We survey concrete sewers and culverts and need a pipe inspection camera crawler: a self-propelled camera on a tether, driven from the surface.
It replaces sending people into the pipe, and we plan to build 12 a year.

1. It works in round pipes of 800 to 1,200 mm bore, wet, on slopes up to 5%, and passes over stones 70 mm high.
2. It goes down through a clear opening of 750 mm on one hoist rope, whose hook is 16 mm thick, and is set level in a chamber 1,000 mm across.
3. It weighs no more than 50 kg, so that two people can lift it.
4. It runs 150 m from the shaft at 18 m/min or more, pulling its own tether.
5. It uses our reel and tether: 0.13 kg/m, seven cores for 120 V DC at up to 300 W, earth, one video pair and one command pair. The reel's stop button cuts the supply.
6. The reel pulls 300 N at most. It must be able to bring back a crawler that has lost power.
7. The camera looks ahead and at least 100 degrees to either side, turns without end about the pipe's axis, and sees every joint square-on all the way round. The crawler brings its own light.
8. The camera's height is set by hand before the run, to the middle of the pipe. It must not drop while being set.
9. It is IP68 and stands 4 m of water. The operator must be warned of a leaking seal before water does harm.
10. The maker is a small machine shop with mills, lathes and one TIG welder. Laser cutting and gear cutting are sent out. There are no moulds or castings for single parts, and two fitters do all assembly and service.

**Design reasoning**

**What the pipe and the shaft ask for**

I size everything at the 50 kg limit, 490 N. Pulling out at 150 m on a 5% slope, I count 25 N for the crawler's slope, 25 N for rolling, 96 N for tether drag (0.13 × 150 × 9.81 × 0.5) and 10 N for the tether's own slope. That makes about 155 N.

Stones of 70 mm set the wheel size. The drive body comes out 96 mm high round the axles, so a 200 mm wheel would leave 52 mm under it. A bought 4.10/3.50-4 pneumatic tyre, 265 mm across, leaves 84 mm. Steered wheels would need linkages and more seals, so the crawler steers by skidding. For that each side must be able to spin its wheels: 0.5 × 245 N × 0.1325 m = 16 N m.

The shaft opening limits width and height, because I lower the crawler nose down from one lug at the rear. Its cross-section is then 378 mm over the tyres and 646 mm from tyres to top bumper, which fits a circle of about 690 mm. Hung level, its 813 mm length would not pass 750 mm. Two more lugs on the deck's sides serve to level it in the chamber.

**Where the electronics go**

The body's bay is full of motors, clutches and drive boards, so the two converters and three more boards need a box of their own, 200 × 300 mm. Behind the head's posts, this box with its flange would end about 110 mm behind the rear lug, over the tether's plug. I put it in front, on a rack above the deck, with the camera head over it. This costs some view downward and holds the camera high. I come back to both in the check.

**Two wheels from one motor**

Four wheel motors, each 244 mm long up to its bevel gears, would not fit end to end in the 340 mm bay, and a chain needs a tensioner in a sealed case. Each side therefore has one 48 V, 73 W planetary motor of 108:1, a 16:32 bevel pair and a row of module 1.5 spur gears. A 20-tooth pinion drives the 40-tooth axle gears through three idlers forward and one rearward. Both numbers are odd, so both wheels turn the same way.

The total is 108 × 2 × 2 = 432:1. At 10,700 rpm that gives 24.8 rpm, or 20.6 m/min. Motor torque is 73 W / 1,120 rad/s = 0.065 N m. Times 432, at an efficiency of about 0.6, this gives 17 N m a side, or 257 N at the tyres against the 155 N needed. At the 27 N m peak the tooth load is 13.5 N m / 15 mm = 900 N, about 190 MPa at the pinion's root. Case-hardened 16MnCr5 carries that.

With locked wheels, recovery would take about 375 N, more than the reel has. A tooth clutch that opens without power lets the wheels roll, and the pull falls to about 155 N plus gear drag. At peak the clutch carries about 7.5 N m of its 10.

The body is milled from one 6061 billet, with a gear case on each side and the motor bay between. At 12 a year a casting pattern is ruled out anyway, and one piece keeps the gear seats in line. The axles are 20 mm, of hardened 420. If one wheel takes three times the full weight, 1,470 N at 36 mm from the outer bearing, the stress is 67 MPa.

**Holding the head up**

The carrier is 20 × 20 × 1.5 stainless 304 tube, TIG welded and bolted to the body. Posts held only by clamps would let the head fall when the clamps open. I use a Tr12 × 3 screw with a handwheel between the front posts, 200 mm of travel at 3 mm a turn. Its lead angle is 5.2 degrees against a friction angle near 7, so it locks itself. Two levers then pinch the rear posts. The pads for the guide bar and clamp bar are faced after welding, so that the posts stand parallel.

**A head that turns without end**

A pan and tilt head winds up its cable. I turn a fork about the pipe's axis and swing a camera drum inside it, with a twelve-way slip ring between.

- **Rotation:** a 22 mm motor of 256:1 and a 20:80 spur pair give 1.5 N m at 30 degrees a second. I estimate the need at under 1 N m, mostly seal friction, still to be tested. A friction clutch slips at 270 N × 2 faces × 12.5 mm × 0.28 = 1.9 N m, which protects the gears from a knock.
- **Swing:** a 13 mm gear motor and a 40:1 worm give 0.35 N m and hold the position. At the 0.55 N m peak the worm's thrust is 0.55 / 0.010 = 55 N, taken by two small ball bearings.

Four 10 W lamps stand in an arc round the head, with three acetal bumpers on rods between them. Two 3 W lights sit beside the lens.

**Keeping water out**

Body, box and head are separate gas rooms, each charged with nitrogen to 0.2 bar. Each has a pressure sensor, so a falling reading warns before water enters. That holds down to 2 m; deeper, the water presses harder than the gas. For that depth two bare pins stand under the lower drive board in the motor bay, and two under the lamp board in the box. They end 1 mm above the floor. On the level, those in the box report the first water on it. In the bay about 0.2 l gathers first, as the floor lies 7 mm lower ahead of the boards; the water then still stands 14 mm below the motors on the level, and about 2 mm below them nose down on a 5% slope. The axles and the head's spindle have two pressure seals back to back, one facing the water and one the gas. Gear covers, lid and box have O-rings inside their screws, and the threads inside the box's seal are blind.

The box hood is 3 mm 5052 sheet with two ribs. At 4 m its front wall sees about 0.47 × 0.04 × (121/3)² = 31 MPa, and annealed weld zones yield near 90 MPa. A 2 mm sheet would save about 0.5 kg, but at 69 MPa its margin would be thin. A relief valve opens at 0.35 bar, against overcharging.

**Leads, assembly and service**

The tether enters at the rear plate, and a wire bridle on two eye bolts takes its pull. Two plugged cables join box and body, so the box comes off once the head cable is unplugged and unclipped too. The head cable is clipped to the clamp bar, with 380 mm free behind the clip: enough for the lift, too short to reach a tyre.

The fitters build the drive units into the body first, then the gear rows and the covers with their axles. The bay is closed, then carrier, lift, box and head follow, and the wheels go on last. The head's inner leads lie in coils, so its end cap can be drawn back 100 mm and unplugged.

**The check**

1. **Bore, slope and stones:** met for the bore, the pull on the slope and stones that pass between the wheels. In 800 mm, 123 mm remain above the lowered head, and ground clearance is 84 mm. Whether a wheel climbs a 70 mm stone is to be tested, and so is grip on slime: at 38.5 kg the wheels slip when friction falls below about 0.38.
2. **Opening and chamber:** met for size at about 690 mm and 813 mm long, provided it hangs plumb. That is to be tested. The lugs' 20 mm holes take the 16 mm hook. Setting it level isn't shown yet: the side lugs need a two-leg sling, and how the one rope changes over to it from the rear lug must be worked out. The new layout of point 7 is about 890 mm long, and whether it can still be turned level in the chamber must be checked.
3. **Mass:** my budget is 38.5 kg, but a sum of the pieces comes nearer 44. Both are under 50, but the brakes and the new layout add to them; to be weighed.
4. **Run and speed:** 20.6 m/min, met by calculation. Turning on the spot is to be tested, as the wheelbase of 402 mm is long for a 288 mm track.
5. **Supply:** met by calculation. Motors at their rated 182 W, lamps 42, clutches 12 and the 12 V side 20, over 0.9, would make about 285 W, and both motors at their 3 A peak about 400 W. The drive boards therefore hold both motors together to 150 W by slowing them, which keeps the torque for turning: (150 + 74) / 0.9 = 249 W, and about 50 W are left to hold the brakes open. The run at 155 N takes only 182 × 155 / 257 = 110 W of the 150. The converters touch the box floor only through ribs, so their temperature is to be tested.
6. **Recovery:** met by calculation on a clear floor, at 155 N plus gear drag against the reel's 300 N. Over stones it is missed: a free wheel that meets one of 70 mm needs 122.5 N × 117 / 62.5 = 229 N more, or 384 N in all. With the brakes described below it becomes 434 N plus gear drag. Wheels that bring this down to 300 N would be over 660 mm across, too large for this crawler, so it takes a stronger reel, and the buyer must be asked about that before release. There is no brake, so without power the tether must hold the crawler on a slope. Where the pipe climbs from the shaft it cannot, and the crawler may roll back onto someone in the chamber. Each gear row needs a spring-closed brake that slips at 25 N at the tyres, so that recovery takes 155 + 50 = 205 N plus gear drag. The pinion shafts have no room for it, so it must sit on the gear cover, in the 402 − 265 = 137 mm between the tyres; its gearing and power are to be worked out.
7. **View:** 110 degrees each way and endless rotation, met. Square-on all round is missed. The box hides about 100 degrees of the invert with the head down. At full lift, box and front tyres hide about 41. The floor is seen obliquely, from about 1 m ahead. The box must go behind the posts, where its rack clears the tether's plug by about 140 mm, and the drum ahead of the front tyres. The head with its plug and cable bend (505 mm) and the rack (384 mm) then make about 890 mm in a row; exact length and balance have to be worked out again. Light is to be tested.
8. **Height:** the head does not drop, met. The middle of the pipe is reached only from about 1,080 mm bore upward. In 800 mm the camera sits 149 mm too high, so this is missed. With the box moved, the head must start 149 mm lower and rise 212 mm instead of 200, to reach the middle at 1,200 mm too. That leaves only about 130 mm between lid and cradles, so fixed posts must stand beside the camera tube for the head to slide on; this lift has to be worked out.
9. **IP68 at 4 m:** to be tested, the hood first. The leak warning is met for body, box and head down to 2 m. Below that it is met for the motor bay, where water reaches the pins before any board or motor, and for the box on the level. Nose down on a 5% slope it is missed in the box: about 10 mm of water stands at the converters' front ends, whose bases are 4 mm up, before the pins are wet. The box needs a second pair at its front. Below 2 m the warning is also missed for the gear cases, which hold back about 30 mm of water from the bay, and for the head. For the lamps, which have no sensor, it is missed at any depth. Gear cases, head and lamps need moisture sensors of their own; their places and wiring have to be worked out.
10. **Shop:** met, with no mould or casting. Bending, stud welding, hardening, grinding, coating, circuit boards and one sintered nylon guard must be sent out too.

The model below doesn't have the brakes, the new layout with its lift, or the sensors that point 9 still misses. All of them hold up its release, and so do the reel's pull over stones (point 6) and the changeover to the two-leg sling (point 2).

design.py (build123d, millimetres) builds the pieces and their assembly, and ends with product, the parts list, where each made piece names the folder of its shop programs. Its other words: bodies: what moves as one, the first standing still; joins: how the copies of a body hold; joints: a tree, each at 0 in the pose drawn; stops: copies that meet at the end of a range; couples: gears, screws, belts and cables; rolls: how it runs on the floor; cables: drawn only; order: each copy with the way it comes from, and how far; show: about six seconds of the product at work; along: threaded on before the wire is fixed; yearly: how many are made in a year; spec: the ratings, loads, sizes and flows of such a product; drives: what moves each axis; tools: tool points with their payload; tolerances: datums, sizes and fits that matter, by piece. Part 1 of 6:

FILE: design.py
"""Large-pipe inspection camera crawler: sealed skid-steered tractor, welded carrier, pan and rotate head with four lamps."""

import math
from functools import cache

from build123d import *


# ---- Standard parts
PITCH = {2: 0.4, 2.5: 0.45, 3: 0.5, 4: 0.7, 5: 0.8, 6: 1, 8: 1.25}
CLEAR = {2.5: 2.9, 3: 3.4, 4: 4.5, 5: 5.5, 6: 6.6, 8: 9}
CAP_HEAD = {2.5: (4.5, 2), 3: (5.5, 2.5), 4: (7, 3), 5: (8.5, 4), 6: (10, 5), 8: (13, 6)}  # ISO 4762: head, key
BUTTON_HEAD = {2.5: (4.7, 1.4, 1.5), 3: (5.7, 1.65, 2), 4: (7.6, 2.2, 2.5)}  # ISO 7380: head, height, key
HEXAGON = {6: (10, 4), 8: (13, 5.3)}  # ISO 4017: flats, height
GLAND = {12: (14, 19, 4.2), 16: (18, 21, 6.7)}  # by entry thread: flats, height, grip on the cable
GLAND_THREAD_L, GLAND_HOLE, VALVE_THREAD_L = 8, 16.3, 10
CONNECTOR_D, CONNECTOR_L, CONNECTOR_FLANGE, CONNECTOR_FLANGE_T, CONNECTOR_SCREWS, CONNECTOR_RING = 16, 10, 30, 3, 22, (20, 1.5)  # flange connectors of tether and head
LID_CONNECTOR_HEX, LID_CONNECTOR_FLAT, LID_CONNECTOR_RING = 24, 7.3, (18, 1.5)  # the flat, from the axis, keeps it from turning in its D hole
CIRCLIP = {12: (11.5, 1, 1.8, 3.3), 18: (17, 1.2, 2.4, 3.9)}  # DIN 471: groove, thickness, back, lug
SNAP_RING, BORE_CLIP, SEAL_CLIP = (29.2, 1.5, 2.3), (43.2, 1.5, 2.3), (48.2, 1.5, 2.3)  # SW 30, SB 42 and SB 47, without lugs: groove, thickness, width
CIRCLIP_PLAY = 0.1
GROOVE = {1: (1.5, 0.75), 1.5: (2.2, 1.15), 2: (2.7, 1.5), 3: (4.2, 2.3)}  # O-ring groove by cord: width, depth
GASKET_T, GASKET_GAP = 1, 0.8  # NBR sheet, squeezed by a fifth
FITTING_SEAL = {6: 9, 8: 11, 10: 13, 12: 15, 16: 20, 18: 22, 20: 26}  # flat seal under a fitting, by thread: outside
TAG_T, TAG_REACH, TAG_H = 0.75, 5.5, 8  # ring terminal, its barrel bent upright
EARTH_STUD_L, EARTH_STUD_FLANGE = 8, (4.5, 1)  # weld stud M3, ISO 13918
KEY_W, KEY_SEAT, KEY_WAY = 6, 3.5, 2.8  # DIN 6885
LEAD_IN, EDGE_BREAK = 0.4, 0.3  # plates too large for the tumbler have their edges broken on the mill
SHAFT_FLAT = 0.39  # of the diameter, from the axis
WASHER_T, HEAVY_WASHER_T, BOARD_T, BOARD_HOLE, STUD_L = 1.6, 3, 1.6, 3.2, 6
SLIP, RUN, PRESS = 0.04, 0.03, 0.01  # on the shaft: pilots, running fits, k6 bearing seats and m6 pins
BUSH_PRESS, END_FLOAT = 0.04, 0.1

# ---- Wheels
TYRE_D, TYRE_SECTION, TYRE_WALL, KNOB_H = 265, 43.5, 4, 3.5
KNOBS, KNOB_ROWS, KNOB_ROW_ANGLE, TREAD_GROOVE = 36, 9, 15, 4.5
BEAD_D, RIM_W, BEAD_W = 100, 55, 13  # rim of a 4.10/3.50-4 tyre
RIM_FLANGE_D, RIM_FLANGE_T, RIM_BORE = 122, 4, 92
HUB_WEB, HUB_D, HUB_L, RIM_WEB, RIM_PCD, RIM_SCREWS = 12, 36, 20, 5, 64, 5
VALVE_D, VALVE_R, VALVE_Z, VALVE_NOTCH = 7, 39, 6, 10
AXLE_Z, WHEEL_X = TYRE_D / 2, 144

# ---- Gear train
MODULE, BACKLASH, GEAR_W = 1.5, 0.08, 10
AXLE_TEETH, IDLER_TEETH, PINION_TEETH = 40, 52, 20
ROW = [AXLE_TEETH, IDLER_TEETH, IDLER_TEETH, IDLER_TEETH, PINION_TEETH, IDLER_TEETH, AXLE_TEETH]  # front to rear
WHEELBASE = sum(MODULE * (a + b) / 2 for a, b in zip(ROW, ROW[1:]))
AXLE_Y = WHEELBASE / 2
ROW_Y = [-AXLE_Y + sum(MODULE * (a + b) / 2 for a, b in zip(ROW[:k], ROW[1:])) for k in range(len(ROW))]
IDLER_Y = [y for y, teeth in zip(ROW_Y, ROW) if teeth == IDLER_TEETH]
PINION_Y = ROW_Y[ROW.index(PINION_TEETH)]
PIN_D, PIN_L, PIN_DEPTH, BUSH_D, BUSH_L = 12, 26, 6, 16, 14
ROW_POSITION = 0.04  # position tolerance of the seats of pins and pinion
BUSH_BORE = 12.1  # pressing closes it by 0.035, which leaves 0.05 on the m6 pin
IDLER_HOLE, IDLER_PCD, IDLER_HOLES = 20, 45, 5
AXLE_GEAR_HUB, AXLE_GEAR_L = 30, 17
PINION_BEARING, PINION_SHOULDER, PINION_RELIEF = (12, 24, 6), 15, 19  # 6901
BEVEL_FACE = 8
BEVEL_PINION = dict(teeth=16, mate=32, bore=10, hub=20, back=35, pin=3, pin_at=31)  # lengths from the apex
BEVEL_WHEEL = dict(teeth=32, mate=16, bore=12, hub=24, back=23.5, pin=4, pin_at=19.5)

# ---- Drive body
BODY_X, BODY_H = 70, 96
BAY_W, BAY_L, BAY_R, BAY_DEPTH = 94, 340, 14, 84  # motor bay
CASE_X, CASE_ROOM, CASE_CHANNEL = 55, 1.5, 50  # gear cases
CASE_CORD, CASE_LAND, CASE_RING_R = 2, 1.5, 16  # O-ring round each gear case, inside the screws; the cover seats metal to metal
CLIP_ROOM_D, CLIP_ROOM_DEPTH = 56, 8
SUMP_L, SUMP_DEPTH = 270, 7  # the floor is thinner ahead of the boards
COVER_T, COVER_X, COVER_BORE, COVER_RECESS = 8, BODY_X, 36, 2
COVER_SCREWS = [(y, z) for y in (-172, -97, -15, PINION_Y, 172) for z in (-40, 40)] + [(-AXLE_Y - 41, 0), (AXLE_Y + 41, 0)]
COUNTERBORE_D, COUNTERBORE_DEPTH, COUNTERSINK_D = 8, 4.5, 9.2  # M4
GEAR_X = CASE_X + 2.5
LID_W, LID_L, LID_T, LID_SKIM, LID_R, LID_SCREW_X, LID_PITCH = 126, 372, 5, 1, 6, 57, 90  # its underside is faced; its screws stand between the gears
LID_CORD, LID_LAND = 3, 1.5  # O-ring in the body's rim, inside the screws; the lid seats metal to metal
LID_SCREWS = [(s * LID_SCREW_X, k * LID_PITCH) for s in (-1, 1) for k in range(-2, 3)] + [(0, s * 2 * LID_PITCH) for s in (-1, 1)]
TRUNK_X, TRUNK_Y, LID_VALVE_Y, VALVE_HOLE = 25, 32, -5, 8.3  # the lid's two connectors for the box, and its gas valve
LID_STUD_AT, COUPLING_AT, COUPLING = (-20, -28), (-36, -66), (16, 36, 12)  # under the lid: earth stud, and the coupling of the tether's cores
LID_Z = AXLE_Z + BODY_H / 2
NOSE_Y, NOSE_D, NOSE_L, NOSE_PCD, NOSE_SCREWS = 217, 85, 68, 72, 6
NOSE_SEAT_D, NOSE_PILOT_D, NOSE_PILOT_L, NOSE_BORE, NOSE_RING = 86, 50, 4, 40, (54, 2)
DOME_D, DOME_Z, DOME_TIP, DOME_FLAT, DOME_FLAT_Z = 58, 86, 113, 25, 71
TYPE_PLATE = (28, 18, 1)
PORT_D, PORT_Z = 16, 88  # purge port, M16 x 1.5
REAR_L, REAR_WALL, EARTH_Y = 38, 10, 15  # rear plate; tyres and deck guard the tether's plug
MOUNT_W, MOUNT_T, MOUNT_Y, HANGER_Y = 84, 16, 187, 290
MOUNT_SCREW_X, MOUNT_SCREW_Y, MOUNT_WINDOW = 28, 196, (56, 56, 10)
HANGER_BOLT_X, HANGER_SCREW_X = 31.5, 11.5
MOUNT_Z = AXLE_Z + BODY_H / 2

# ---- Axles
HOUSING_D, HOUSING_L, HOUSING_PCD, HOUSING_RING = 64, 54, 50, (57, 1.5)
HOUSING_X = COVER_X + COVER_T - COVER_RECESS
AXLE_BEARING, BEARING_SPAN, AXLE_SEAL = (20, 42, 12), 26, (20, 35, 6)  # 6004; two seals back to back with grease between, one against the water, one for the gas
SHIELD_BORE, SHIELD_T = 21, 2  # the housing's lip keeps the seals in and the grit off them
AXLE_SEAL_Z = HOUSING_L - SHIELD_T - AXLE_SEAL[2]
SEAT_D, AXLE_COLLAR, AXLE_TAIL, AXLE_THREAD_L = 18, 25, 3, 22
AXLE_X = GEAR_X - AXLE_TAIL
AXLE_END = WHEEL_X + HUB_L + END_FLOAT  # the washer seats on the axle, and spares the hub's narrow shoulder
AXLE_L = AXLE_END - AXLE_X
GEAR_KEY_L, HUB_KEY_L = 14, 25
GEAR_KEY_X, HUB_KEY_X = GEAR_X + AXLE_GEAR_L / 2, WHEEL_X + (HUB_L - HUB_WEB) / 2

# ---- Drive units
MOTOR_X, APEX_Z = 23, 107  # from the gearhead's face to the bevels' apex
MOTOR_Y = PINION_Y - APEX_Z
GEARHEAD_D, GEARHEAD_L, MOTOR_D, MOTOR_L, ENCODER_L = 42, 58, 36, 67, 12
MOTOR_PILOT, MOTOR_PCD, MOTOR_SHAFT, MOTOR_SHAFT_L = 25, 32, 12, 26
BLOCK_L, BLOCK_H, BLOCK_INNER, BLOCK_FLOOR = 38, 50, 22.5, 6
BLOCK_SCREWS = [(along, up) for along in (6, 25) for up in (-20, 20)]
BLOCK_DOWEL, BLOCK_DOWELS = (6, 16), [(15.5, up) for up in (-19, 19)]
BLOCK_DOWEL_DEPTH, BLOCK_SLOT = BLOCK_DOWEL[1] - (CASE_X - BAY_W / 2) + 1, (6.6, 6.02)  # one dowel locates the block; the other clocks it, in a slot that points at the first
CLUTCH_D, CLUTCH_L, CLUTCH_FLANGE, CLUTCH_FLANGE_T, CLUTCH_SCREWS, CLUTCH_PILOT_L, CLUTCH_HUB = 40, 27, 44, 4, 36, 2, 16
BEVEL_BEARING, BEVEL_SPAN, BEVEL_COLLAR, BEVEL_RELIEF = (10, 26, 8), 18, 13, 22  # 6000
CARRIER_D, CARRIER_FLANGE_T, CARRIER_LIP = 34, 6, 1.4
CARRIER_Z = BLOCK_L + CLUTCH_FLANGE_T
BEVEL_BEARING_Z = [CARRIER_Z + CLUTCH_PILOT_L + k * BEVEL_SPAN for k in range(2)]
CARRIER_SEAT = CLUTCH_PILOT_L + BEVEL_SPAN + BEVEL_BEARING[2] + END_FLOAT
BEVEL_SHAFT_Z, BEVEL_SHAFT_L = MOTOR_SHAFT_L + 2, 61
DRIVE_BOARD, DRIVE_BOARD_Y, DRIVE_BOARD_SCREWS = (84, 50), 139, (74, 40)
LOW_STANDOFF, HIGH_STANDOFF, TALL_STANDOFF = 8, 25, 40
DRIVE_BOARD_Z = [AXLE_Z + BODY_H / 2 - BAY_DEPTH + LOW_STANDOFF + k * (BOARD_T + HIGH_STANDOFF) for k in range(2)]

# ---- Bevel guard: with the drive blocks and the bay's walls it shuts both bevel pairs in; lengths run from the pinion shafts' axis
GUARD_W, GUARD_T, GUARD_ROOM, GUARD_R, GUARD_STEP_Y, GUARD_WEB_Y, GUARD_LAP = BAY_W - 1, 2, 27, 20, -32, -54, 4
GUARD_FOOT, GUARD_SCREW_X, GUARD_NOTCH = (56, 12, 3), 20, 4
GUARD_FLOOR, GUARD_TOP = BODY_H / 2 - BAY_DEPTH, GUARD_ROOM + GUARD_T
GUARD_SCREWS = [(s * GUARD_SCREW_X, GUARD_TOP + GUARD_FOOT[1] / 2) for s in (-1, 1)]
LANES = {"motor": (3, 3.5), "trunk": (9, 4), "clutch": (14, 2.5)}  # each side's leads snap into a comb on its roof: x, diameter
COMB, COMB_Y, COMB_LANE, COMB_PLAY, COMB_THROAT = (35, 8, 7), -24, 4, 0.2, 0.8

# ---- Carrier: stainless square tube and flat bar, TIG welded
TUBE, TUBE_WALL, TUBE_R, FLAT_W, FLAT_T, VENT_D = 20, 1.5, 2.5, 25, 6, 4
DECK_W, DECK_Z, DECK_FRONT = 176, 204, -345
DECK_REAR = HANGER_Y + FLAT_T / 2 + TUBE / 2
DECK_L, DECK_Y = DECK_REAR - DECK_FRONT, (DECK_REAR + DECK_FRONT) / 2
DECK_PLATE_L, DECK_PLATE_T, DECK_PLATE_SCREWS, TAPPING_PILOT = 100, 2, (-312, -256), 3.3
DECK_PLATE_Y = DECK_FRONT + 2 + DECK_PLATE_L / 2
HANGER_W, HANGER_H, TOW_X = 168, 27, 70
LEG_X, LEG_Z, SADDLE_W, SADDLE_L, SADDLE_SCREW_X = 62, 209, 30, 160, 31
RACK_W, RACK_L, RACK_Z, BOX_Y = 240, 384, 283, -270
SADDLE_Y = DECK_FRONT - SADDLE_W / 2
RIVET_NUT_HOLE, RIVET_NUT_ROOM = 9, 11
THUMB_Y, THUMB_D, THUMB_T, THUMB_NECK, THUMB_NECK_L, THUMB_THREAD_L = -131, 40, 5, 14, 3, 12
THUMB_SHANK_L = (RACK_W - DECK_W) / 2
RACK_BUSH_D, RACK_BUSH_COLLAR = 12, 16
LUG_Y, LUG_D, LUG_H, LUG_HOLE = -50, 36, 96, 20  # lifting lugs, over the centre of mass
SLING_LUG_H = 30  # at the rear, in line with the centre of mass: on it the crawler goes down a shaft nose first
COLUMN, COLUMN_SKIM = (40, 20, 3), 0.5  # channel; its pad is faced after welding
CLAMP_L, CLAMP_W, CLAMP_H, CLAMP_SLIT, CLAMP_SCREW_X, CLAMP_BOLT_X = 124, 24, 20, 1.5, 54, 10
CLAMP_BORE, CLAMP_RELIEF = 12.1, (6, 20)  # the relief lets the jaws close: width, x of its end
HEAD_CABLE_D, P_CLIP_W, P_CLIP_WALL, P_CLIP_X, P_CLIP_FOOT_T = 6.5, 12, 2, 11, 1.5  # a clip on the clamp bar holds the head cable high and inboard

# ---- Box
BOX_W, BOX_L, BOX_TOP, BOX_T, BOX_BEND = 200, 300, 434, 3, 3
BASE_Z, BASE_T, FLANGE_W, FLANGE_T, FLANGE_SCREW, FLANGE_PITCH = RACK_Z + TUBE, 6, 10, 4, 6, 40
FLANGE_INSIDE, FLANGE_SKIM = 7, 1  # the walls stand on the flange and are welded from inside; its underside is faced afterwards
BOX_CORD, BOX_RING_R = 3, 10  # O-ring under the walls
HOOD_RIB_Y, HOOD_RIB_T, HOOD_RIB_TOP, HOOD_RIB_LEG, HOOD_RIB_R = 50, 3, 20, 9, 20  # with them the hood bears 0.5 bar, 5 m of water
HOOD_Z = BASE_Z + BASE_T + FLANGE_T
HOOD_H = BOX_TOP - HOOD_Z
FLANGE_SCREWS = [(k * FLANGE_PITCH, s * (BOX_L / 2 + FLANGE_SCREW)) for k in range(-2, 3) for s in (-1, 1)] + [
    (s * (BOX_W / 2 + FLANGE_SCREW), k * FLANGE_PITCH) for k in range(-3, 4) for s in (-1, 1)]
EAR_X, EAR_W, EAR_L = 90, 34, RACK_L - 3  # the rack's end tube stands proud, and takes a landing
TOGGLE_X, TOGGLE_Z, TOGGLE_HOLE, LEGEND, LEGEND_Z = (-46, -23), 346, 6.2, (21, 8, 1), 11.5
SERVICE_X, SERVICE_Z, SERVICE_THREAD, SERVICE_HOLE = 21, 350, 20, 20.3
BOX_TRUNK_X, BOX_GLAND_Z, HEAD_GLAND_Z = 1.5 * FLANGE_PITCH, 392, 362  # between two flange screws; gas valve and earth stud lie level with the head's gland
BOX_GLANDS = [(-BOX_TRUNK_X, BOX_GLAND_Z), (BOX_TRUNK_X, BOX_GLAND_Z), (BOX_TRUNK_X, HEAD_GLAND_Z)]
RELIEF_AT = (-FLANGE_PITCH / 2, BOX_GLAND_Z)  # relief valve in the back wall
CONVERTER, CONVERTER_SCREWS, CONVERTER_AT = (72, 112, 26), (58, 102), [(-44, -62), (44, -62)]
BOX_BOARD, BOX_BOARD_SCREWS = (84, 70), (74, 60)
POWER_BOARD_AT, LAMP_BOARD_AT = (-44, 55), (44, 55)  # the link board stands over the lamp board
BASE_RIB = (174, 12, 4)  # take the blind threads, so that no hole passes the seal
BOX_BOARD_Z = [BASE_Z + BASE_T + BASE_RIB[2] + LOW_STANDOFF + k * (BOARD_T + TALL_STANDOFF) for k in range(2)]
BODY_PROBE_L, BOX_PROBE_L = LOW_STANDOFF - 1, LOW_STANDOFF + BASE_RIB[2] - 1  # bare pins under the lowest boards end 1 above the floor, and report water

# ---- Posts and cradles
HEAD_Z, POST_D, POST_X, POST_Y = 518, 12, 41, (-64, 100)
LIFT = (0, 200)
POST_Z, POST_CLIP, POST_THREAD_L, TOMMY_D = LID_Z + LID_T - LIFT[0], 3.5, 11, 4
CLAMP_Z = POST_Z + POST_CLIP + LIFT[1]
CRADLE_T, CRADLE_W, CRADLE_FOOT, CRADLE_EAR, STRAP_T, STRAP_EAR, CRADLE_GAP, CRADLE_SCREW_X = 20, 126, 50, 16, 5, 8, 1, 57
POST_SOCKET = 6  # reamed in the cradle, it sets the posts' pitch
POST_L = HEAD_Z - CRADLE_FOOT + POST_SOCKET - POST_Z

# ---- Lift: a self-locking screw between the front posts, close to the head's centre of mass, and behind the box
LIFT_SCREW_D, LIFT_PITCH, LIFT_CREST_PLAY, LIFT_JOURNAL, LIFT_PIN = 12, 3, 0.1, 8, 3  # Tr12 x 3, its crests in the middle of 4h
CROSSHEAD_L, CROSSHEAD_W, CROSSHEAD_T, CROSSHEAD_BOSS, CROSSHEAD_HOLE = 102, 20, 6, (22, 12), 12.2
CROSSHEAD_Z = POST_Z + POST_CLIP
GUIDE_BUSH, SCREW_BUSH, BUSH_FLANGE_T, BUSH_PLAY = (POST_D, 14, 15, 20), (LIFT_JOURNAL, 10, 10, 15), 1, 0.05  # bore, outside, length, flange
GUIDE_FRONT, GUIDE_BOSS, GUIDE_H, GUIDE_WEB, GUIDE_DROP, GUIDE_R = 10, 22, 28, 12, 3.5, 3.5
GUIDE_Z = CROSSHEAD_Z + CROSSHEAD_BOSS[1] + LIFT[1]  # underside of the guide bar's web, which stops the crosshead
HANDWHEEL_D, HANDWHEEL_T, HANDWHEEL_HUB, HANDWHEEL_H, HANDWHEEL_PIN_Z = 56, 6, 18, 13, 9.5
HANDWHEEL_Z = GUIDE_Z + GUIDE_WEB + BUSH_FLANGE_T
LIFT_THREAD_L = GUIDE_Z - CROSSHEAD_Z + 1.5
COLUMN_Y = (POST_Y[0] + CLAMP_W - GUIDE_FRONT - COLUMN_SKIM + TUBE / 2, POST_Y[1] - CLAMP_W / 2 + COLUMN_SKIM - TUBE / 2)

# ---- Camera tube and head base; lengths run back from the base's front face
BASE_Y, NECK_D, COLLAR_Z, COLLAR_D, COLLAR_T = -156, 64, 40, 116, 12
CAN_D, CAN_BORE, CAN_SEAT, CAN_Z, CAN_L, SPIGOT_L, CAN_RING = 90, 82, 84, 68, 216, 20, (80, 2)
CAN_SCREW, CAN_RING_AT = 5, 15.5  # from the tube's ends
CAN_MOUTH, CAN_MOUTH_L = 86, 9  # the screw holes lie in a mouth that is wider than the O-ring
RAMP_L, MOUTH_PLAY = 2.8, 0.1  # a ramp of 20 degrees leads from a mouth to its seat
ROLL_SEAL, ROLL_SEAL_Z = (35, 47, 7), 10  # two seals back to back, as on the axles; they meet at this length
ROLL_BEARING, ROLL_SHOULDER, ROLL_BEARING_Z, ROLL_SPACER, INNER_SPACER_D = (30, 42, 7), 38.5, 22, 14, 33.5
TRACK_Z, TRACK_BORE, TRACK_NOSE, TRACK_ANGLE = -1, 30.05, 32, 20  # the seals run on a hardened sleeve, with the lead-in of DIN 3760
TRACK_L, TRACK_RING, TRACK_RING_AT = ROLL_BEARING_Z - TRACK_Z, (27, 1.5), 5
TRACK_CONE_L = (ROLL_SEAL[0] - TRACK_NOSE) / 2 / math.tan(math.radians(TRACK_ANGLE))
GAS_WAY_D, GAS_WAY_Z = 4, 57  # holes in spindle and motor plate pass the slip ring, so that tube, fork and drum share one charge and one sensor
ROLL_CLIP_Z = ROLL_BEARING_Z + 2 * ROLL_BEARING[2] + ROLL_SPACER
GEAR_ROOM_D, GEAR_ROOM_Z, PLATE_D, PLATE_T, PLATE_PCD = 64, 58, 80, 3, 71
PLATE_PILOT_BORE, PLATE_PILOT_L, PLATE_DOWEL, GROMMET_HOLE = 61, 2.5, (3, 8), 6
FINE_MODULE, FINE_BACKLASH, ROLL_TEETH, ROLL_GEAR_W, ROLL_GEAR_Z = 0.5, 0.04, (20, 80), 6, 67
ROLL_CENTRES = FINE_MODULE * sum(ROLL_TEETH) / 2
ROLL_PINION_W, ROLL_PINION_NECK, ROLL_PINION_HUB, ROLL_PINION_L, ROLL_SET_SCREW = 8, 8.5, (10, 6), 19, 16
ROLL_MOTOR_D, ROLL_MOTOR_L, ROLL_MOTOR_PILOT, ROLL_MOTOR_PCD, ROLL_SHAFT, ROLL_SHAFT_L = 22, 72, 10, 17, 4, 22
ROLL_PINION_Z, ROLL_PINION_BORE_L, ROLL_BUSH = ROLL_GEAR_Z - (ROLL_PINION_W - ROLL_GEAR_W) / 2, 17, (4, 5.5, 4)  # its tip runs in a bush in the base
CLUTCH_SEAT, FRICTION_D, FRICTION_T, ROLL_SPRING_H, ROLL_NUT = 20, 30, 1, 1, (32, 6)
PRESSURE_T, SPINDLE_FLATS = 2, 18  # the pressure washer is keyed, so that both linings work
PRESSURE_Z = ROLL_GEAR_Z + ROLL_GEAR_W + FRICTION_T
ROTOR_D, ROTOR_L, SLEEVE_L, SLEEVE_SQUEEZE = 8, 14, 6, 0.2  # a silicone sleeve drives the slip ring's rotor, and lets it find its own centre
RING_ENCODER, RING_ENCODER_Z, READER, READER_R, READER_SCREWS = (40, 4), 60, (20, 8, 7), 25, 14
SLIP_RING_D, SLIP_RING_L, SLIP_FLANGE, SLIP_PCD, SPINDLE_BORE, SPINDLE_HOLLOW = 12.5, 18, 25, 19, 12, (56, 16)
PLATE_Y = BASE_Y + CAN_Z + SPIGOT_L
CAP_Y, CAP_T, CAP_WALL = BASE_Y + CAN_Z + CAN_L - SPIGOT_L, 6, 10
CAP_PORT_R, CAP_SOCKET_ANGLES, HEAD_CONNECTOR_R = 26, (-104, -52, 52, 104), 21  # gas valve on top, the lamps' sockets beside it, the head's connector below
LAMP_SOCKET_THREAD, LAMP_SOCKET_PITCH, LAMP_SOCKET_L, LAMP_PLUG_L = 10, 0.75, 12, 39  # circular connectors M8 A
HEAD_BOARD_D, HEAD_BOARD_NOTCH = 80, 16  # the connectors' tails pass the notch, to sockets on the open side

# ---- Ring and lamps
RING_D, RING_T, RIBS, RIB_W, RING_POCKET, RING_POCKET_R, RING_POCKET_DEPTH, RING_PCD = 130, 14, 8, 10, (38, 61), 3.5, 5, 100
BRACKET_T, BRACKET_R, BRACKET_LOW_R, LOBE_R, STEM_W = 12, 72, 58, 28, 36
LAMP_R, LAMP_ANGLES, BEZEL_ANGLES = 97, (-67.5, -22.5, 22.5, 67.5), (0, 45, -15, -28)
LAMP_D, LAMP_L, LAMP_BORE, LAMP_FLOOR, LAMP_THREAD, LAMP_THREAD_L = 60, 32, 46, 12, 56, 9
FIN_PITCH, FIN_GAP, FIN_ROOT, FINS = 4.5, 2, 53, 4
LAMP_PCD, LAMP_GLAND_R, LAMP_GLAND_ROOM, LED_D, LED_SCREW_X = 40, 14, 18, 44, 16
BEZEL_D, BEZEL_OPENING, BEZEL_LIP, BEZEL_SKIRT = 63, 49, 2, 7
GLASS_D, GLASS_T, GASKET_BORE, CROSS_T, CROSS_W = 54, 3, 44, 1, 1.6
CROSS_Z = LAMP_L + 2 * GASKET_GAP + GLASS_T
LAMP_Y = BASE_Y + COLLAR_Z + COLLAR_T
ROD_D, ROD_L, ROD_THREAD, ROD_THREAD_L, ROD_RELIEF, ROD_ANGLES, BUMPER = 10, 35, 6, 12, (4.7, 2), (-45, 0, 45), (21, 24, 21)

# ---- Fork; lengths run from the ball's centre
SWING_Y, BALL_D, FORK_D, FORK_BACK, FORK_SKIRT, FORK_SEAT = -250, 90, 84, 72, 17, 78
FORK_GAP, FORK_THROAT, CHEEK_Z, BOSS_D, BOSS_Z, STEP_R = 19, 46, 28, 50, 37, 4.5
FORK_ROOM_D, FORK_ROOM_Y, FORK_RING, FORK_RING_AT, FORK_SCREW, FORK_SCREWS = 62, 57, (74, 2), 3.4, 13, 6
FORK_MOUTH, FORK_MOUTH_L, FORK_BOARD_D, FORK_BOARD_PCD = 80, 7.5, 42, 33
FORK_RELIEF = 0.3  # the socket is deeper than the spindle's plug, so that only the skirt bears
TRUNNION_BEARING, TRUNNION_SEAL, TRUNNION_ROOM, SEAL_Z, CHEEK_ROOM_D = (10, 15, 4), (10, 13, 2), 10.5, 19.8, 30  # 6700
TRUNNION_SEAT = TRUNNION_BEARING[1] - PRESS
CHEEK_ROOM_Z = SEAL_Z + TRUNNION_SEAL[2] + TRUNNION_BEARING[2]
CAP_RIM, CAP_PILOT, CAP_ROOM, CAP_RING, CAP_PCD, CAP_SCREW_SEAT, CAP_COUNTERBORE = 2, 2, (24, 4), (32, 1.5), 42, 2.5, 5.5
WHEEL_TEETH, WHEEL_W, WHEEL_Z, WORM_PD, WORM_L, WORM_HUB = 40, 4, 27, 7, 12, 4
WORM_X, WORM_Z = (FINE_MODULE * WHEEL_TEETH + WORM_PD) / 2, WHEEL_Z + WHEEL_W / 2
SWING_MOTOR_D, SWING_MOTOR_L, SWING_MOTOR_Y, SWING_SHAFT, SWING_SHAFT_L, WORM_ROOM, MOTOR_SET_SCREW_Y = 13, 50, 21.5, 3, 7, 9, 30
NOSE_BEARING, WORM_BEARING, WORM_BEARING_Y = (3, 8, 4), (5, 11, 5), 9  # 693 and 685: each takes the worm's thrust one way
WORM_COLLAR, WORM_PIN, WORM_TAIL_Y, WORM_SLOT_PLAY = 6.5, (1, 5), 20, 0.04  # the slotted tail floats on the motor's flat
NOSE_BEARING_Y, WORM_PIN_Y = -WORM_L / 2 - WORM_HUB - NOSE_BEARING[2], -(WORM_L + WORM_HUB) / 2
WORM_RING_Y = WORM_BEARING_Y + WORM_BEARING[2]
WORM_RING, WORM_RING_PITCH, WORM_RING_BORE, WORM_RING_NOSE, WORM_RING_L = 12, 0.5, 9, (10.8, 1.5), 5.5  # screwed ring that takes up the end play
WIRE_WAY_D, WIRE_WAY_X, WIRE_WAY_Z, STOP_R, STOP_D, STOP_L, STOP_DOG, STOP_GROOVE = 7, -11, 30, 29.5, 5, 12, (3.5, 2.75), (4, 3)
TRUNNION_THREAD, TRUNNION_PITCH, TRUNNION_TOP, TRUNNION_COLLAR, TRUNNION_BORE = 8, 0.75, 35.5, 14, 5.2
TRUNNION_Z, TRUNNION_PIN, TRUNNION_PIN_Z, TRUNNION_PIN_WAY = 13.2, (2, 20), 15.8, 3  # the drive trunnion is pinned in a blind socket
TRUNNION_PILOT_Z, TRUNNION_RING, LEAD_GROOVE = 17, (7, 1), 4  # the wire trunnion has pilot, O-ring and thread; the leads lie in a groove while the drum slides in
TRUNNION_RAMP_L, TRUNNION_RAMP_ANGLE, TRUNNION_LAND = 0.8, 20, 0.5  # lead-in of ISO 3601-2, its edges polished round; the land keeps the ring off it
TRUNNION_GLAND, TRUNNION_LAND_Z = TRUNNION_RING[0] + 2 * GROOVE[1][1], TRUNNION_PILOT_Z - TRUNNION_LAND
TRUNNION_MOUTH = TRUNNION_GLAND + 2 * TRUNNION_RAMP_L * math.tan(math.radians(TRUNNION_RAMP_ANGLE))
TRUNNION_THREAD_Z = TRUNNION_LAND_Z - GROOVE[1][0]
SWING_SPRING_H, MAGNET, SLOT = 0.75, (4, 2), (1.5, 1.5)
SWING = 110

# ---- Camera drum
DRUM_D, DRUM_Z, DRUM_FACE, DRUM_BORE = 89, 18.5, 37, 26
DRUM_BORE_L, LENS_ROOM = 20, 24
SPOT_X, SPOT_Y, SPOT_D, SPOT_THREAD, SPOT_THREAD_L = 30, 16, 22, 18, 9
SPOT_WAY = (4, 35, 35)  # wire way to each light: diameter, x at the mouth, angle
FACE_PLATE, FACE_T, FACE_SCREWS, FACE_OPENING, BACK_T, BACK_PILOT = 35, 3, 27, 21, 4, 3
WINDOW_D, WINDOW_T, WINDOW_SEAT, WINDOW_RING = 30, 3, 30.5, (27, 1.5)
WINDOW_DEPTH = GROOVE[1.5][1] + WINDOW_T + GASKET_GAP
CAMERA_D, CAMERA_L, LENS_D, CAMERA_BACK_L, CAMERA_SCREW_X = 25, 64, 20, 15, 7

# ---- Sockets on the boards
DRIVE_SOCKETS = {"trunk": (20, 18), "next": (3, 18), "motor": (6, -18), "clutch": (-11, -19)}
POWER_SOCKETS = {"tether": (16, 27), "drive": (-14, -27), "service": (10, -27), "link": (35, 0), "earth": (35, 14)}
LAMP_SOCKETS = {"supply": (-22, -28), "trunk": (-24, 28), "head": (12, 28), "link": (12, -29)}
LINK_SOCKETS = {"supply": (26, -28), "lamp": (4, -28), "tether": (-35, 0), "toggle 1": (-25, -28), "toggle 2": (-15, -28), "service": (-22, -12)}
HEAD_SOCKETS = {"trunk": (0, -19), "motor": (0, -33), "reader": (-28, -8), "slip ring": (24, -6),
                "lamp 1": (-16, 30), "lamp 2": (-19, 18), "lamp 3": (19, 18), "lamp 4": (16, 30)}  # all face forward
FORK_SOCKETS = {"slip ring": (0, 0), "motor": (5, -13), "sensor": (-5, -13), "camera 1": (-5, 13), "camera 2": (5, 13)}

UP, DOWN = (Align.CENTER, Align.CENTER, Align.MIN), (Align.CENTER, Align.CENTER, Align.MAX)
X, Y, Z = Vector(1, 0, 0), Vector(0, 1, 0), Vector(0, 0, 1)


# ---- Features that many pieces share
def at(x, y, z, axis=Z, across=None):
    """A place whose own z points along axis."""
    return Location(Plane((x, y, z), x_dir=across or (Y if abs(axis.X) > 0.9 else X), z_dir=axis))


def polar(d, count, start=0):
    return [(d / 2 * math.cos(a), d / 2 * math.sin(a)) for a in (math.radians(start + 360 * k / count) for k in range(count))]


def corners(w, l):
    return [(a * w / 2, b * l / 2) for a in (-1, 1) for b in (-1, 1)]


def radial(d, z, count, start=0):
    """Places round a cylinder about z, each pointing outward."""
    return [Rot(0, 0, start + 360 * k / count) * at(d / 2, 0, z, X) for k in range(count)]


def half_section(*points):
    """Half section of a turned piece from (diameter, z) corners; a third number chamfers that corner."""
    with BuildSketch(Plane.XZ) as half:
        Polygon(*[(p[0] / 2, p[1]) for p in points], align=None)
        for d, z, size in (p for p in points if len(p) == 3):
            chamfer(half.vertices().sort_by_distance((d / 2, z, 0))[0], size)
    return half.sketch


def bore(d, depth):
    Cylinder(d / 2, depth, align=DOWN, mode=Mode.SUBTRACT)


def seat_bore(d, depth):
    """A bore with a lead-in."""
    bore(d, depth)
    Cone(d / 2, d / 2 + LEAD_IN, LEAD_IN, align=DOWN, mode=Mode.SUBTRACT)


def tapped(d, depth, pitch=None):
    """A blind thread, drilled two pitches deeper."""
    pitch = pitch or PITCH[d]
    bore(d, depth)
    bore(d - pitch, depth + 2 * pitch)


def ring_groove(ring, plane):
    """The groove of a face O-ring, sunk into the face that plane lies on."""
    inside, cord = ring
    width, depth = GROOVE[cord]
    with BuildSketch(plane) as groove:
        Circle((inside + cord + width) / 2)
        Circle((inside + cord - width) / 2, mode=Mode.SUBTRACT)
    extrude(groove.sketch, -depth, mode=Mode.SUBTRACT)


def flatted(d, flat):
    """A circle with a flat toward +y."""
    with BuildSketch() as outline:
        Circle(d / 2)
        with Locations((0, flat)):
            Rectangle(d, d, align=(Align.CENTER, Align.MIN), mode=Mode.SUBTRACT)
    return outline.sketch


def connector_seat(wall):
    """Bore and blind threads for a flange connector."""
    seat_bore(CONNECTOR_D, wall)
    with GridLocations(CONNECTOR_SCREWS, CONNECTOR_SCREWS, 2, 2):
        tapped(3, 6)


def cord_ring(line, cord):
    """An O-ring as it lies along the middle line of its groove."""
    with BuildPart() as ring:
        with BuildSketch(Plane(line @ 0, z_dir=line % 0)):
            Circle(cord / 2)
        sweep(path=line)
    return ring.part


def shaft_groove(d, root, z, width):
    revolve(half_section((root, z), (d + 1, z), (d + 1, z + width), (root, z + width)), Axis.Z, mode=Mode.SUBTRACT)


def clip_groove(d, z):
    root, thickness = CIRCLIP[d][:2]
    shaft_groove(d, root, z, thickness + CIRCLIP_PLAY)


def flank(module, teeth, backlash):
    """Radius and half angle of an involute tooth at its root, and at the foot, middle and tip of its flank."""
    pitch, alpha = module * teeth / 2, math.radians(20)
    base, root, tip = pitch * math.cos(alpha), pitch - 1.25 * module, pitch + module
    involute = lambda a: math.tan(a) - a
    half = lambda r: (math.pi * module / 2 - backlash) / (2 * pitch) + involute(alpha) - involute(math.acos(min(base / r, 1)))
    foot = max(base, root + 0.25 * module)
    return [(root, half(foot) + 0.18 * module / root), *((r, half(r)) for r in (foot, (foot + tip) / 2, tip))]


def tooth_outline(teeth, points):
    """A gear's outline from the four points of one flank; a tooth lies on +x."""
    spot = lambda k, side, i: (points[i][0] * math.cos(a := 2 * math.pi * k / teeth + side * points[i][1]), points[i][0] * math.sin(a))
    with BuildSketch() as outline:
        with BuildLine(mode=Mode.PRIVATE) as tooth:
            ThreePointArc(*(spot(0, -1, i) for i in (1, 2, 3)))
            RadiusArc(spot(0, -1, 3), spot(0, 1, 3), -points[3][0])
            ThreePointArc(*(spot(0, 1, i) for i in (3, 2, 1)))
            Polyline(spot(0, 1, 1), spot(0, 1, 0), spot(1, -1, 0), spot(1, -1, 1))
        add(Face(Wire([edge.rotate(Axis.Z, 360 * k / teeth) for k in range(teeth) for edge in tooth.edges()])))
    return outline.sketch


def spur(module, teeth, backlash):
    return tooth_outline(teeth, flank(module, teeth, backlash))


def keyway(length, z):
    with Locations((SEAT_D / 2 + KEY_WAY, 0, z)):
        Box(SEAT_D / 2, KEY_W, length, align=(Align.MAX, Align.CENTER, Align.MIN), mode=Mode.SUBTRACT)


# ---- Drive body
def gear_case():
    """The room of one gear train, seen along the axles."""
    with BuildSketch() as room:
        Rectangle(WHEELBASE, CASE_CHANNEL)
        for y, teeth in zip(ROW_Y, ROW):
            with Locations((y, 0)):
                Circle(MODULE * (teeth / 2 + 1) + CASE_ROOM)
    return room.sketch


def case_ring_line(aside=0):
    """What the middle line of a gear cover's O-ring encloses, or a line so far outside it."""
    out = CASE_LAND + GROOVE[CASE_CORD][0] / 2 + aside
    with BuildSketch() as area:
        with Locations((PINION_Y, 0)):  # it runs straight past the pinion
            Rectangle(MODULE * (PINION_TEETH + IDLER_TEETH), CASE_CHANNEL + 2 * out)
        for y, teeth in zip(ROW_Y, ROW):
            with Locations((y, 0)):
                Circle(MODULE * (teeth / 2 + 1) + CASE_ROOM + out)
        fillet([v for v in area.vertices() if abs(v.Y) > 1], CASE_RING_R - aside)
    return area.sketch


def lid_ring_line(aside=0):
    """What the middle line of the lid's O-ring encloses, or a line so far outside it."""
    out = LID_LAND + GROOVE[LID_CORD][0] / 2 + aside
    with BuildSketch() as area:
        RectangleRounded(BAY_W + 2 * out, BAY_L + 2 * out, BAY_R + out)
    return area.sketch


@cache
def make_body():
    top, (width, depth), (case_width, case_depth) = BODY_H / 2, GROOVE[LID_CORD], GROOVE[CASE_CORD]
    with BuildPart() as body:
        with BuildSketch(Plane.YZ):
            SlotCenterToCenter(WHEELBASE, BODY_H)
        extrude(amount=BODY_X, both=True)
        with BuildSketch(Plane.XY.offset(top)):
            RectangleRounded(BAY_W, BAY_L, BAY_R)
        extrude(amount=-BAY_DEPTH, mode=Mode.SUBTRACT)
        with BuildSketch(Plane.XY.offset(top - BAY_DEPTH)):
            with Locations((0, (SUMP_L - BAY_L) / 2)):
                RectangleRounded(BAY_W, SUMP_L, BAY_R)
        extrude(amount=-SUMP_DEPTH, mode=Mode.SUBTRACT)
        with BuildSketch(Plane.XY.offset(top)):
            add(lid_ring_line(width / 2))
            add(lid_ring_line(-width / 2), mode=Mode.SUBTRACT)
        extrude(amount=-depth, mode=Mode.SUBTRACT)
        for s in (1, -1):
            with BuildSketch(Plane(at(s * CASE_X, 0, 0, s * X))):
                add(gear_case())
            extrude(amount=BODY_X - CASE_X, mode=Mode.SUBTRACT)
            with BuildSketch(Plane(at(s * BODY_X, 0, 0, s * X))):
                add(case_ring_line(case_width / 2))
                add(case_ring_line(-case_width / 2), mode=Mode.SUBTRACT)
            extrude(amount=-case_depth, mode=Mode.SUBTRACT)
            with Locations(at(s * CASE_X, PINION_Y, 0, s * X)):
                seat_bore(PINION_BEARING[1], PINION_BEARING[2])
                bore(PINION_RELIEF, CASE_X - BAY_W / 2)
            with Locations(*[at(s * CASE_X, y, 0, s * X) for y in IDLER_Y]):
                seat_bore(PIN_D, PIN_DEPTH)
            with Locations(*[at(s * CASE_X, y, 0, s * X) for y in (-AXLE_Y, AXLE_Y)]):
                bore(CLIP_ROOM_D, CLIP_ROOM_DEPTH)
            with Locations(*[at(s * CASE_X, MOTOR_Y + along, up, s * X) for along, up in BLOCK_SCREWS]):
                bore(COUNTERBORE_D, COUNTERBORE_DEPTH)
                bore(CLEAR[4], CASE_X - BAY_W / 2)
            with Locations(*[at(s * CASE_X, MOTOR_Y + along, up, s * X) for along, up in BLOCK_DOWELS]):
                seat_bore(BLOCK_DOWEL[0], CASE_X - BAY_W / 2)
            with Locations(*[at(s * BODY_X, y, z, s * X) for y, z in COVER_SCREWS]):
                tapped(4, 10)
            with Locations(at(0, s * NOSE_Y, 0, s * Y)):  # seat of the nose or the rear plate
                Cylinder(NOSE_SEAT_D / 2, top, align=UP, mode=Mode.SUBTRACT)
                seat_bore(NOSE_PILOT_D, NOSE_Y - BAY_L / 2 + 1)
                with PolarLocations(NOSE_PCD / 2, NOSE_SCREWS, 30):
                    tapped(6, 14)
        with Locations(*[(x, y, top) for x, y in LID_SCREWS]):
            tapped(4, 9)
        with Locations(*[(x, y, top) for x, y in corners(2 * MOUNT_SCREW_X, 2 * MOUNT_SCREW_Y)]):
            tapped(8, 16)
        with Locations(*[(x, DRIVE_BOARD_Y + y, top - BAY_DEPTH) for x, y in corners(*DRIVE_BOARD_SCREWS)]):
            tapped(3, 7)
        with Locations(*[(x, PINION_Y + y, GUARD_FLOOR) for x, y in GUARD_SCREWS]):
            tapped(3, 7)
    return body.part


@cache
def make_gear_cover():
    with BuildPart() as cover:
        with BuildSketch():
            SlotCenterToCenter(WHEELBASE, BODY_H)
        extrude(amount=COVER_T)
        chamfer(cover.edges().group_by(Axis.Z)[-1], 1)
        with Locations((-AXLE_Y, 0, COVER_T), (AXLE_Y, 0, COVER_T)):
            seat_bore(HOUSING_D, COVER_RECESS)
            bore(COVER_BORE, COVER_T)
        with Locations(*[(y, z, COVER_T) for y, z in COVER_SCREWS]):
            bore(COUNTERBORE_D, COUNTERBORE_DEPTH)
            bore(CLEAR[4], COVER_T)
        with Locations(*[at(y, 0, 0, -Z) for y in IDLER_Y]):
            seat_bore(PIN_D + SLIP, PIN_DEPTH)
        with Locations(at(PINION_Y, 0, 0, -Z)):
            seat_bore(PINION_BEARING[1], PINION_BEARING[2] + 2 * END_FLOAT)
            bore(PINION_RELIEF, PINION_BEARING[2] + 0.7)
        with Locations(*[at(y + a, b, 0, -Z) for y in (-AXLE_Y, AXLE_Y) for a, b in polar(HOUSING_PCD, 4, 45)]):
            CounterSinkHole(CLEAR[4] / 2, COUNTERSINK_D / 2, COVER_T, 90)
    return cover.part


@cache
def make_lid():
    d_hole = flatted(GLAND_HOLE, LID_CONNECTOR_FLAT + (GLAND_HOLE - CONNECTOR_D) / 2)
    with BuildPart() as lid:
        with BuildSketch():
            RectangleRounded(LID_W, LID_L, LID_R)
            with Locations(*LID_SCREWS):
                Circle(CLEAR[4] / 2, mode=Mode.SUBTRACT)
            with Locations((-TRUNK_X, TRUNK_Y), (TRUNK_X, TRUNK_Y)):
                add(d_hole, mode=Mode.SUBTRACT)
            with Locations((0, LID_VALVE_Y)):
                Circle(VALVE_HOLE / 2, mode=Mode.SUBTRACT)
        extrude(amount=LID_T)
    return lid.part


def end_barrel(length):
    """Section of the barrel that the nose and the rear plate share."""
    pilot = NOSE_PILOT_D - SLIP
    return half_section((0, -NOSE_PILOT_L), (pilot, -NOSE_PILOT_L, 0.5), (pilot, 0), (NOSE_D, 0, 0.5), (NOSE_D, length, 1), (0, length))


@cache
def make_nose():
    r = DOME_D / 2
    with BuildPart() as nose:
        revolve(end_barrel(NOSE_L), Axis.Z)
        with BuildSketch(Plane.XZ):
            with BuildLine():
                tip = (math.sqrt(r**2 - (DOME_TIP - DOME_Z) ** 2), DOME_TIP)
                Polyline(tip, (0, DOME_TIP), (0, NOSE_L), (r, NOSE_L), (r, DOME_Z))
                RadiusArc((r, DOME_Z), tip, -r)
            make_face()
        revolve(axis=Axis.Z)
        with Locations(at(0, 0, -NOSE_PILOT_L, -Z)):
            bore(NOSE_BORE, NOSE_PILOT_L + PORT_Z)
        with Locations((0, 0, DOME_TIP)):
            bore(PORT_D, DOME_TIP - PORT_Z)
        with Locations((0, DOME_FLAT, DOME_FLAT_Z)):  # seat of the type plate
            Box(DOME_D, r, DOME_D, align=(Align.CENTER, Align.MIN, Align.MIN), mode=Mode.SUBTRACT)
        ring_groove(NOSE_RING, Plane(at(0, 0, 0, -Z)))
        with Locations((0, 0, NOSE_L)), PolarLocations(NOSE_PCD / 2, NOSE_SCREWS, 30):
            bore(CLEAR[6], NOSE_L)
    return nose.part


@cache
def make_rear_plate():
    with BuildPart() as plate:
        revolve(end_barrel(REAR_L), Axis.Z)
        with Locations(at(0, 0, -NOSE_PILOT_L, -Z)):
            bore(NOSE_BORE, NOSE_PILOT_L + REAR_L - REAR_WALL)
        with Locations((0, 0, REAR_L)):
            connector_seat(REAR_WALL)
            with PolarLocations(NOSE_PCD / 2, NOSE_SCREWS, 30):
                bore(CLEAR[6], REAR_L)
        with Locations(at(0, EARTH_Y, REAR_L - REAR_WALL, -Z)):
            tapped(3, 6)
        ring_groove(NOSE_RING, Plane(at(0, 0, 0, -Z)))
        ring_groove(CONNECTOR_RING, Plane.XY.offset(REAR_L))
    return plate.part


@cache
def make_type_plate():
    with BuildPart() as plate:
        with BuildSketch():
            RectangleRounded(*TYPE_PLATE[:2], 1)
        extrude(amount=TYPE_PLATE[2])
    return plate.part


@cache
def make_mount_block():
    length = HANGER_Y - MOUNT_Y
    with BuildPart() as block:
        with BuildSketch():
            with Locations((0, length / 2)):
                RectangleRounded(MOUNT_W, length, 3)
                RectangleRounded(*MOUNT_WINDOW, mode=Mode.SUBTRACT)
            with Locations(*[(s * MOUNT_SCREW_X, MOUNT_SCREW_Y - MOUNT_Y) for s in (-1, 1)]):
                Circle(CLEAR[8] / 2, mode=Mode.SUBTRACT)
        extrude(amount=MOUNT_T)
        with Locations(*[at(s * HANGER_BOLT_X, length, MOUNT_T / 2, Y) for s in (-1, 1)]):
            tapped(8, 20)
        with Locations(*[at(s * HANGER_SCREW_X, length, MOUNT_T / 2, Y) for s in (-1, 1)]):
            tapped(5, 12)
    return block.part


@cache
def make_drive_block():
    wall = BAY_W / 2 - MOTOR_X
    with BuildPart() as block:
        with BuildSketch():
            with Locations(((wall - BLOCK_INNER) / 2, 0)):
                RectangleRounded(wall + BLOCK_INNER, BLOCK_H, 2)
        extrude(amount=BLOCK_L)
        with Locations((0, 0, BLOCK_L)):
            seat_bore(CLUTCH_D, BLOCK_L - BLOCK_FLOOR)
            with GridLocations(CLUTCH_SCREWS, CLUTCH_SCREWS, 2, 2):
                tapped(3, 7)
        with Locations(at(0, 0, 0, -Z)):
            seat_bore(MOTOR_PILOT, BLOCK_FLOOR)
        with Locations((0, 0, BLOCK_FLOOR)), PolarLocations(MOTOR_PCD / 2, 4, 45):
            bore(CLEAR[4], BLOCK_FLOOR)
        with Locations(*[at(wall, up, along, X) for along, up in BLOCK_SCREWS]):
            tapped(4, 10)
        hole, slot = (at(wall, up, along, X) for along, up in BLOCK_DOWELS)
        with Locations(hole):
            seat_bore(BLOCK_DOWEL[0], BLOCK_DOWEL_DEPTH)
        with BuildSketch(Plane(slot)):
            SlotOverall(*BLOCK_SLOT)
        extrude(amount=-BLOCK_DOWEL_DEPTH, mode=Mode.SUBTRACT)
        chamfer(block.faces().sort_by(Axis.X)[-1].inner_wires().sort_by_distance(slot.position)[0].edges(), LEAD_IN)
    return block.part

def clutch_flange():
    with BuildSketch() as flange:
        RectangleRounded(CLUTCH_FLANGE, CLUTCH_FLANGE, 3)
        with GridLocations(CLUTCH_SCREWS, CLUTCH_SCREWS, 2, 2):
            Circle(CLEAR[3] / 2, mode=Mode.SUBTRACT)
    return flange.sketch


@cache
def make_bevel_carrier():
    """Its bearing seat also centres it on the clutch's pilot."""
    with BuildPart() as carrier:
        extrude(clutch_flange(), CARRIER_FLANGE_T)
        Cylinder(CARRIER_D / 2, CARRIER_SEAT + CARRIER_LIP, align=UP)
        with Locations(at(0, 0, 0, -Z)):
            seat_bore(BEVEL_BEARING[1], CARRIER_SEAT)
            bore(BEVEL_RELIEF, CARRIER_SEAT + CARRIER_LIP)
    return carrier.part


@cache
def make_bevel_shaft():
    d, _, width = BEVEL_BEARING
    rear, front = (z - BEVEL_SHAFT_Z for z in BEVEL_BEARING_Z)
    with BuildPart() as shaft:
        revolve(half_section((0, 0), (d - RUN, 0, 0.5), (d - RUN, rear), (d + PRESS, rear), (d + PRESS, rear + width), (BEVEL_COLLAR, rear + width), (BEVEL_COLLAR, front),
                             (d + PRESS, front), (d + PRESS, front + width), (d - RUN, front + width), (d - RUN, BEVEL_SHAFT_L, 0.5), (0, BEVEL_SHAFT_L)), Axis.Z)
        with Locations((SHAFT_FLAT * d, 0, 0)):  # for the clutch's output hub
            Box(d, d, rear, align=(Align.MIN, Align.CENTER, Align.MIN), mode=Mode.SUBTRACT)
        with Locations(at(0, d / 2, APEX_Z - BEVEL_PINION["pin_at"] - BEVEL_SHAFT_Z, Y)):
            bore(BEVEL_PINION["pin"], d)
    return shaft.part


def guard_outline(wall):
    """Seen from the side: the room under the guard, or with its wall its outside."""
    front, low, high = MOTOR_Y + BLOCK_L - GUARD_LAP - PINION_Y, BLOCK_H / 2 + wall, GUARD_ROOM + wall
    step = GUARD_STEP_Y - wall
    with BuildSketch() as outline:
        Polygon((front, GUARD_FLOOR), (high, GUARD_FLOOR), (high, high), (step, high), (step - GUARD_T, low), (front, low), align=None)
        fillet(outline.vertices().sort_by_distance((high, high, 0))[0], GUARD_R - GUARD_T + wall)
    return outline.sketch


@cache
def make_bevel_guard():
    """Its lip lies on the drive blocks, and its foot is screwed to the bay's floor."""
    clutch_y, lane_z = MOTOR_Y + CARRIER_Z - CLUTCH_FLANGE_T / 2 - PINION_Y, GUARD_TOP + COMB_LANE
    with BuildPart() as guard:
        with BuildSketch(Plane.YZ):
            add(guard_outline(GUARD_T))
            add(guard_outline(0), mode=Mode.SUBTRACT)
        extrude(amount=GUARD_W / 2, both=True)
        with BuildSketch(Plane.YZ):  # web between the two pairs
            add(guard_outline(0))
            with Locations((GUARD_WEB_Y, 0)):
                Rectangle(BAY_L, BODY_H, align=(Align.MIN, Align.CENTER), mode=Mode.INTERSECT)
        extrude(amount=GUARD_T / 2, both=True)
        with Locations((0, GUARD_TOP, GUARD_FLOOR)):
            Box(*GUARD_FOOT, align=(Align.CENTER, Align.MIN, Align.MIN))
        with Locations(*[(x, y, GUARD_FLOOR + GUARD_FOOT[2]) for x, y in GUARD_SCREWS]):
            bore(CLEAR[3], GUARD_FOOT[2])
        with BuildSketch(Plane.XZ.offset(-COMB_Y)):
            with Locations((0, GUARD_TOP)):
                Rectangle(COMB[0], COMB[2], align=(Align.CENTER, Align.MIN))
            for x, d in LANES.values():
                with Locations((-x, lane_z), (x, lane_z)):
                    Circle((d + COMB_PLAY) / 2, mode=Mode.SUBTRACT)
                    Rectangle(COMB_THROAT * d, COMB[2], align=(Align.CENTER, Align.MIN), mode=Mode.SUBTRACT)
        extrude(amount=COMB[1] / 2, both=True)
        with BuildSketch(Plane.XY.offset(BLOCK_H / 2)):  # notches for the clutches' leads
            with Locations(*[(s * LANES["clutch"][0], clutch_y - GUARD_LAP) for s in (-1, 1)]):
                SlotCenterToCenter(2 * GUARD_LAP + GUARD_T, GUARD_NOTCH, 90)
        extrude(amount=GUARD_T, mode=Mode.SUBTRACT)
    return guard.part


# ---- Gears and axles
PINION_X = MOTOR_X + 8  # inner end of the pinion shaft
PINION_BEARING_X = (CASE_X - PINION_BEARING[2], COVER_X)
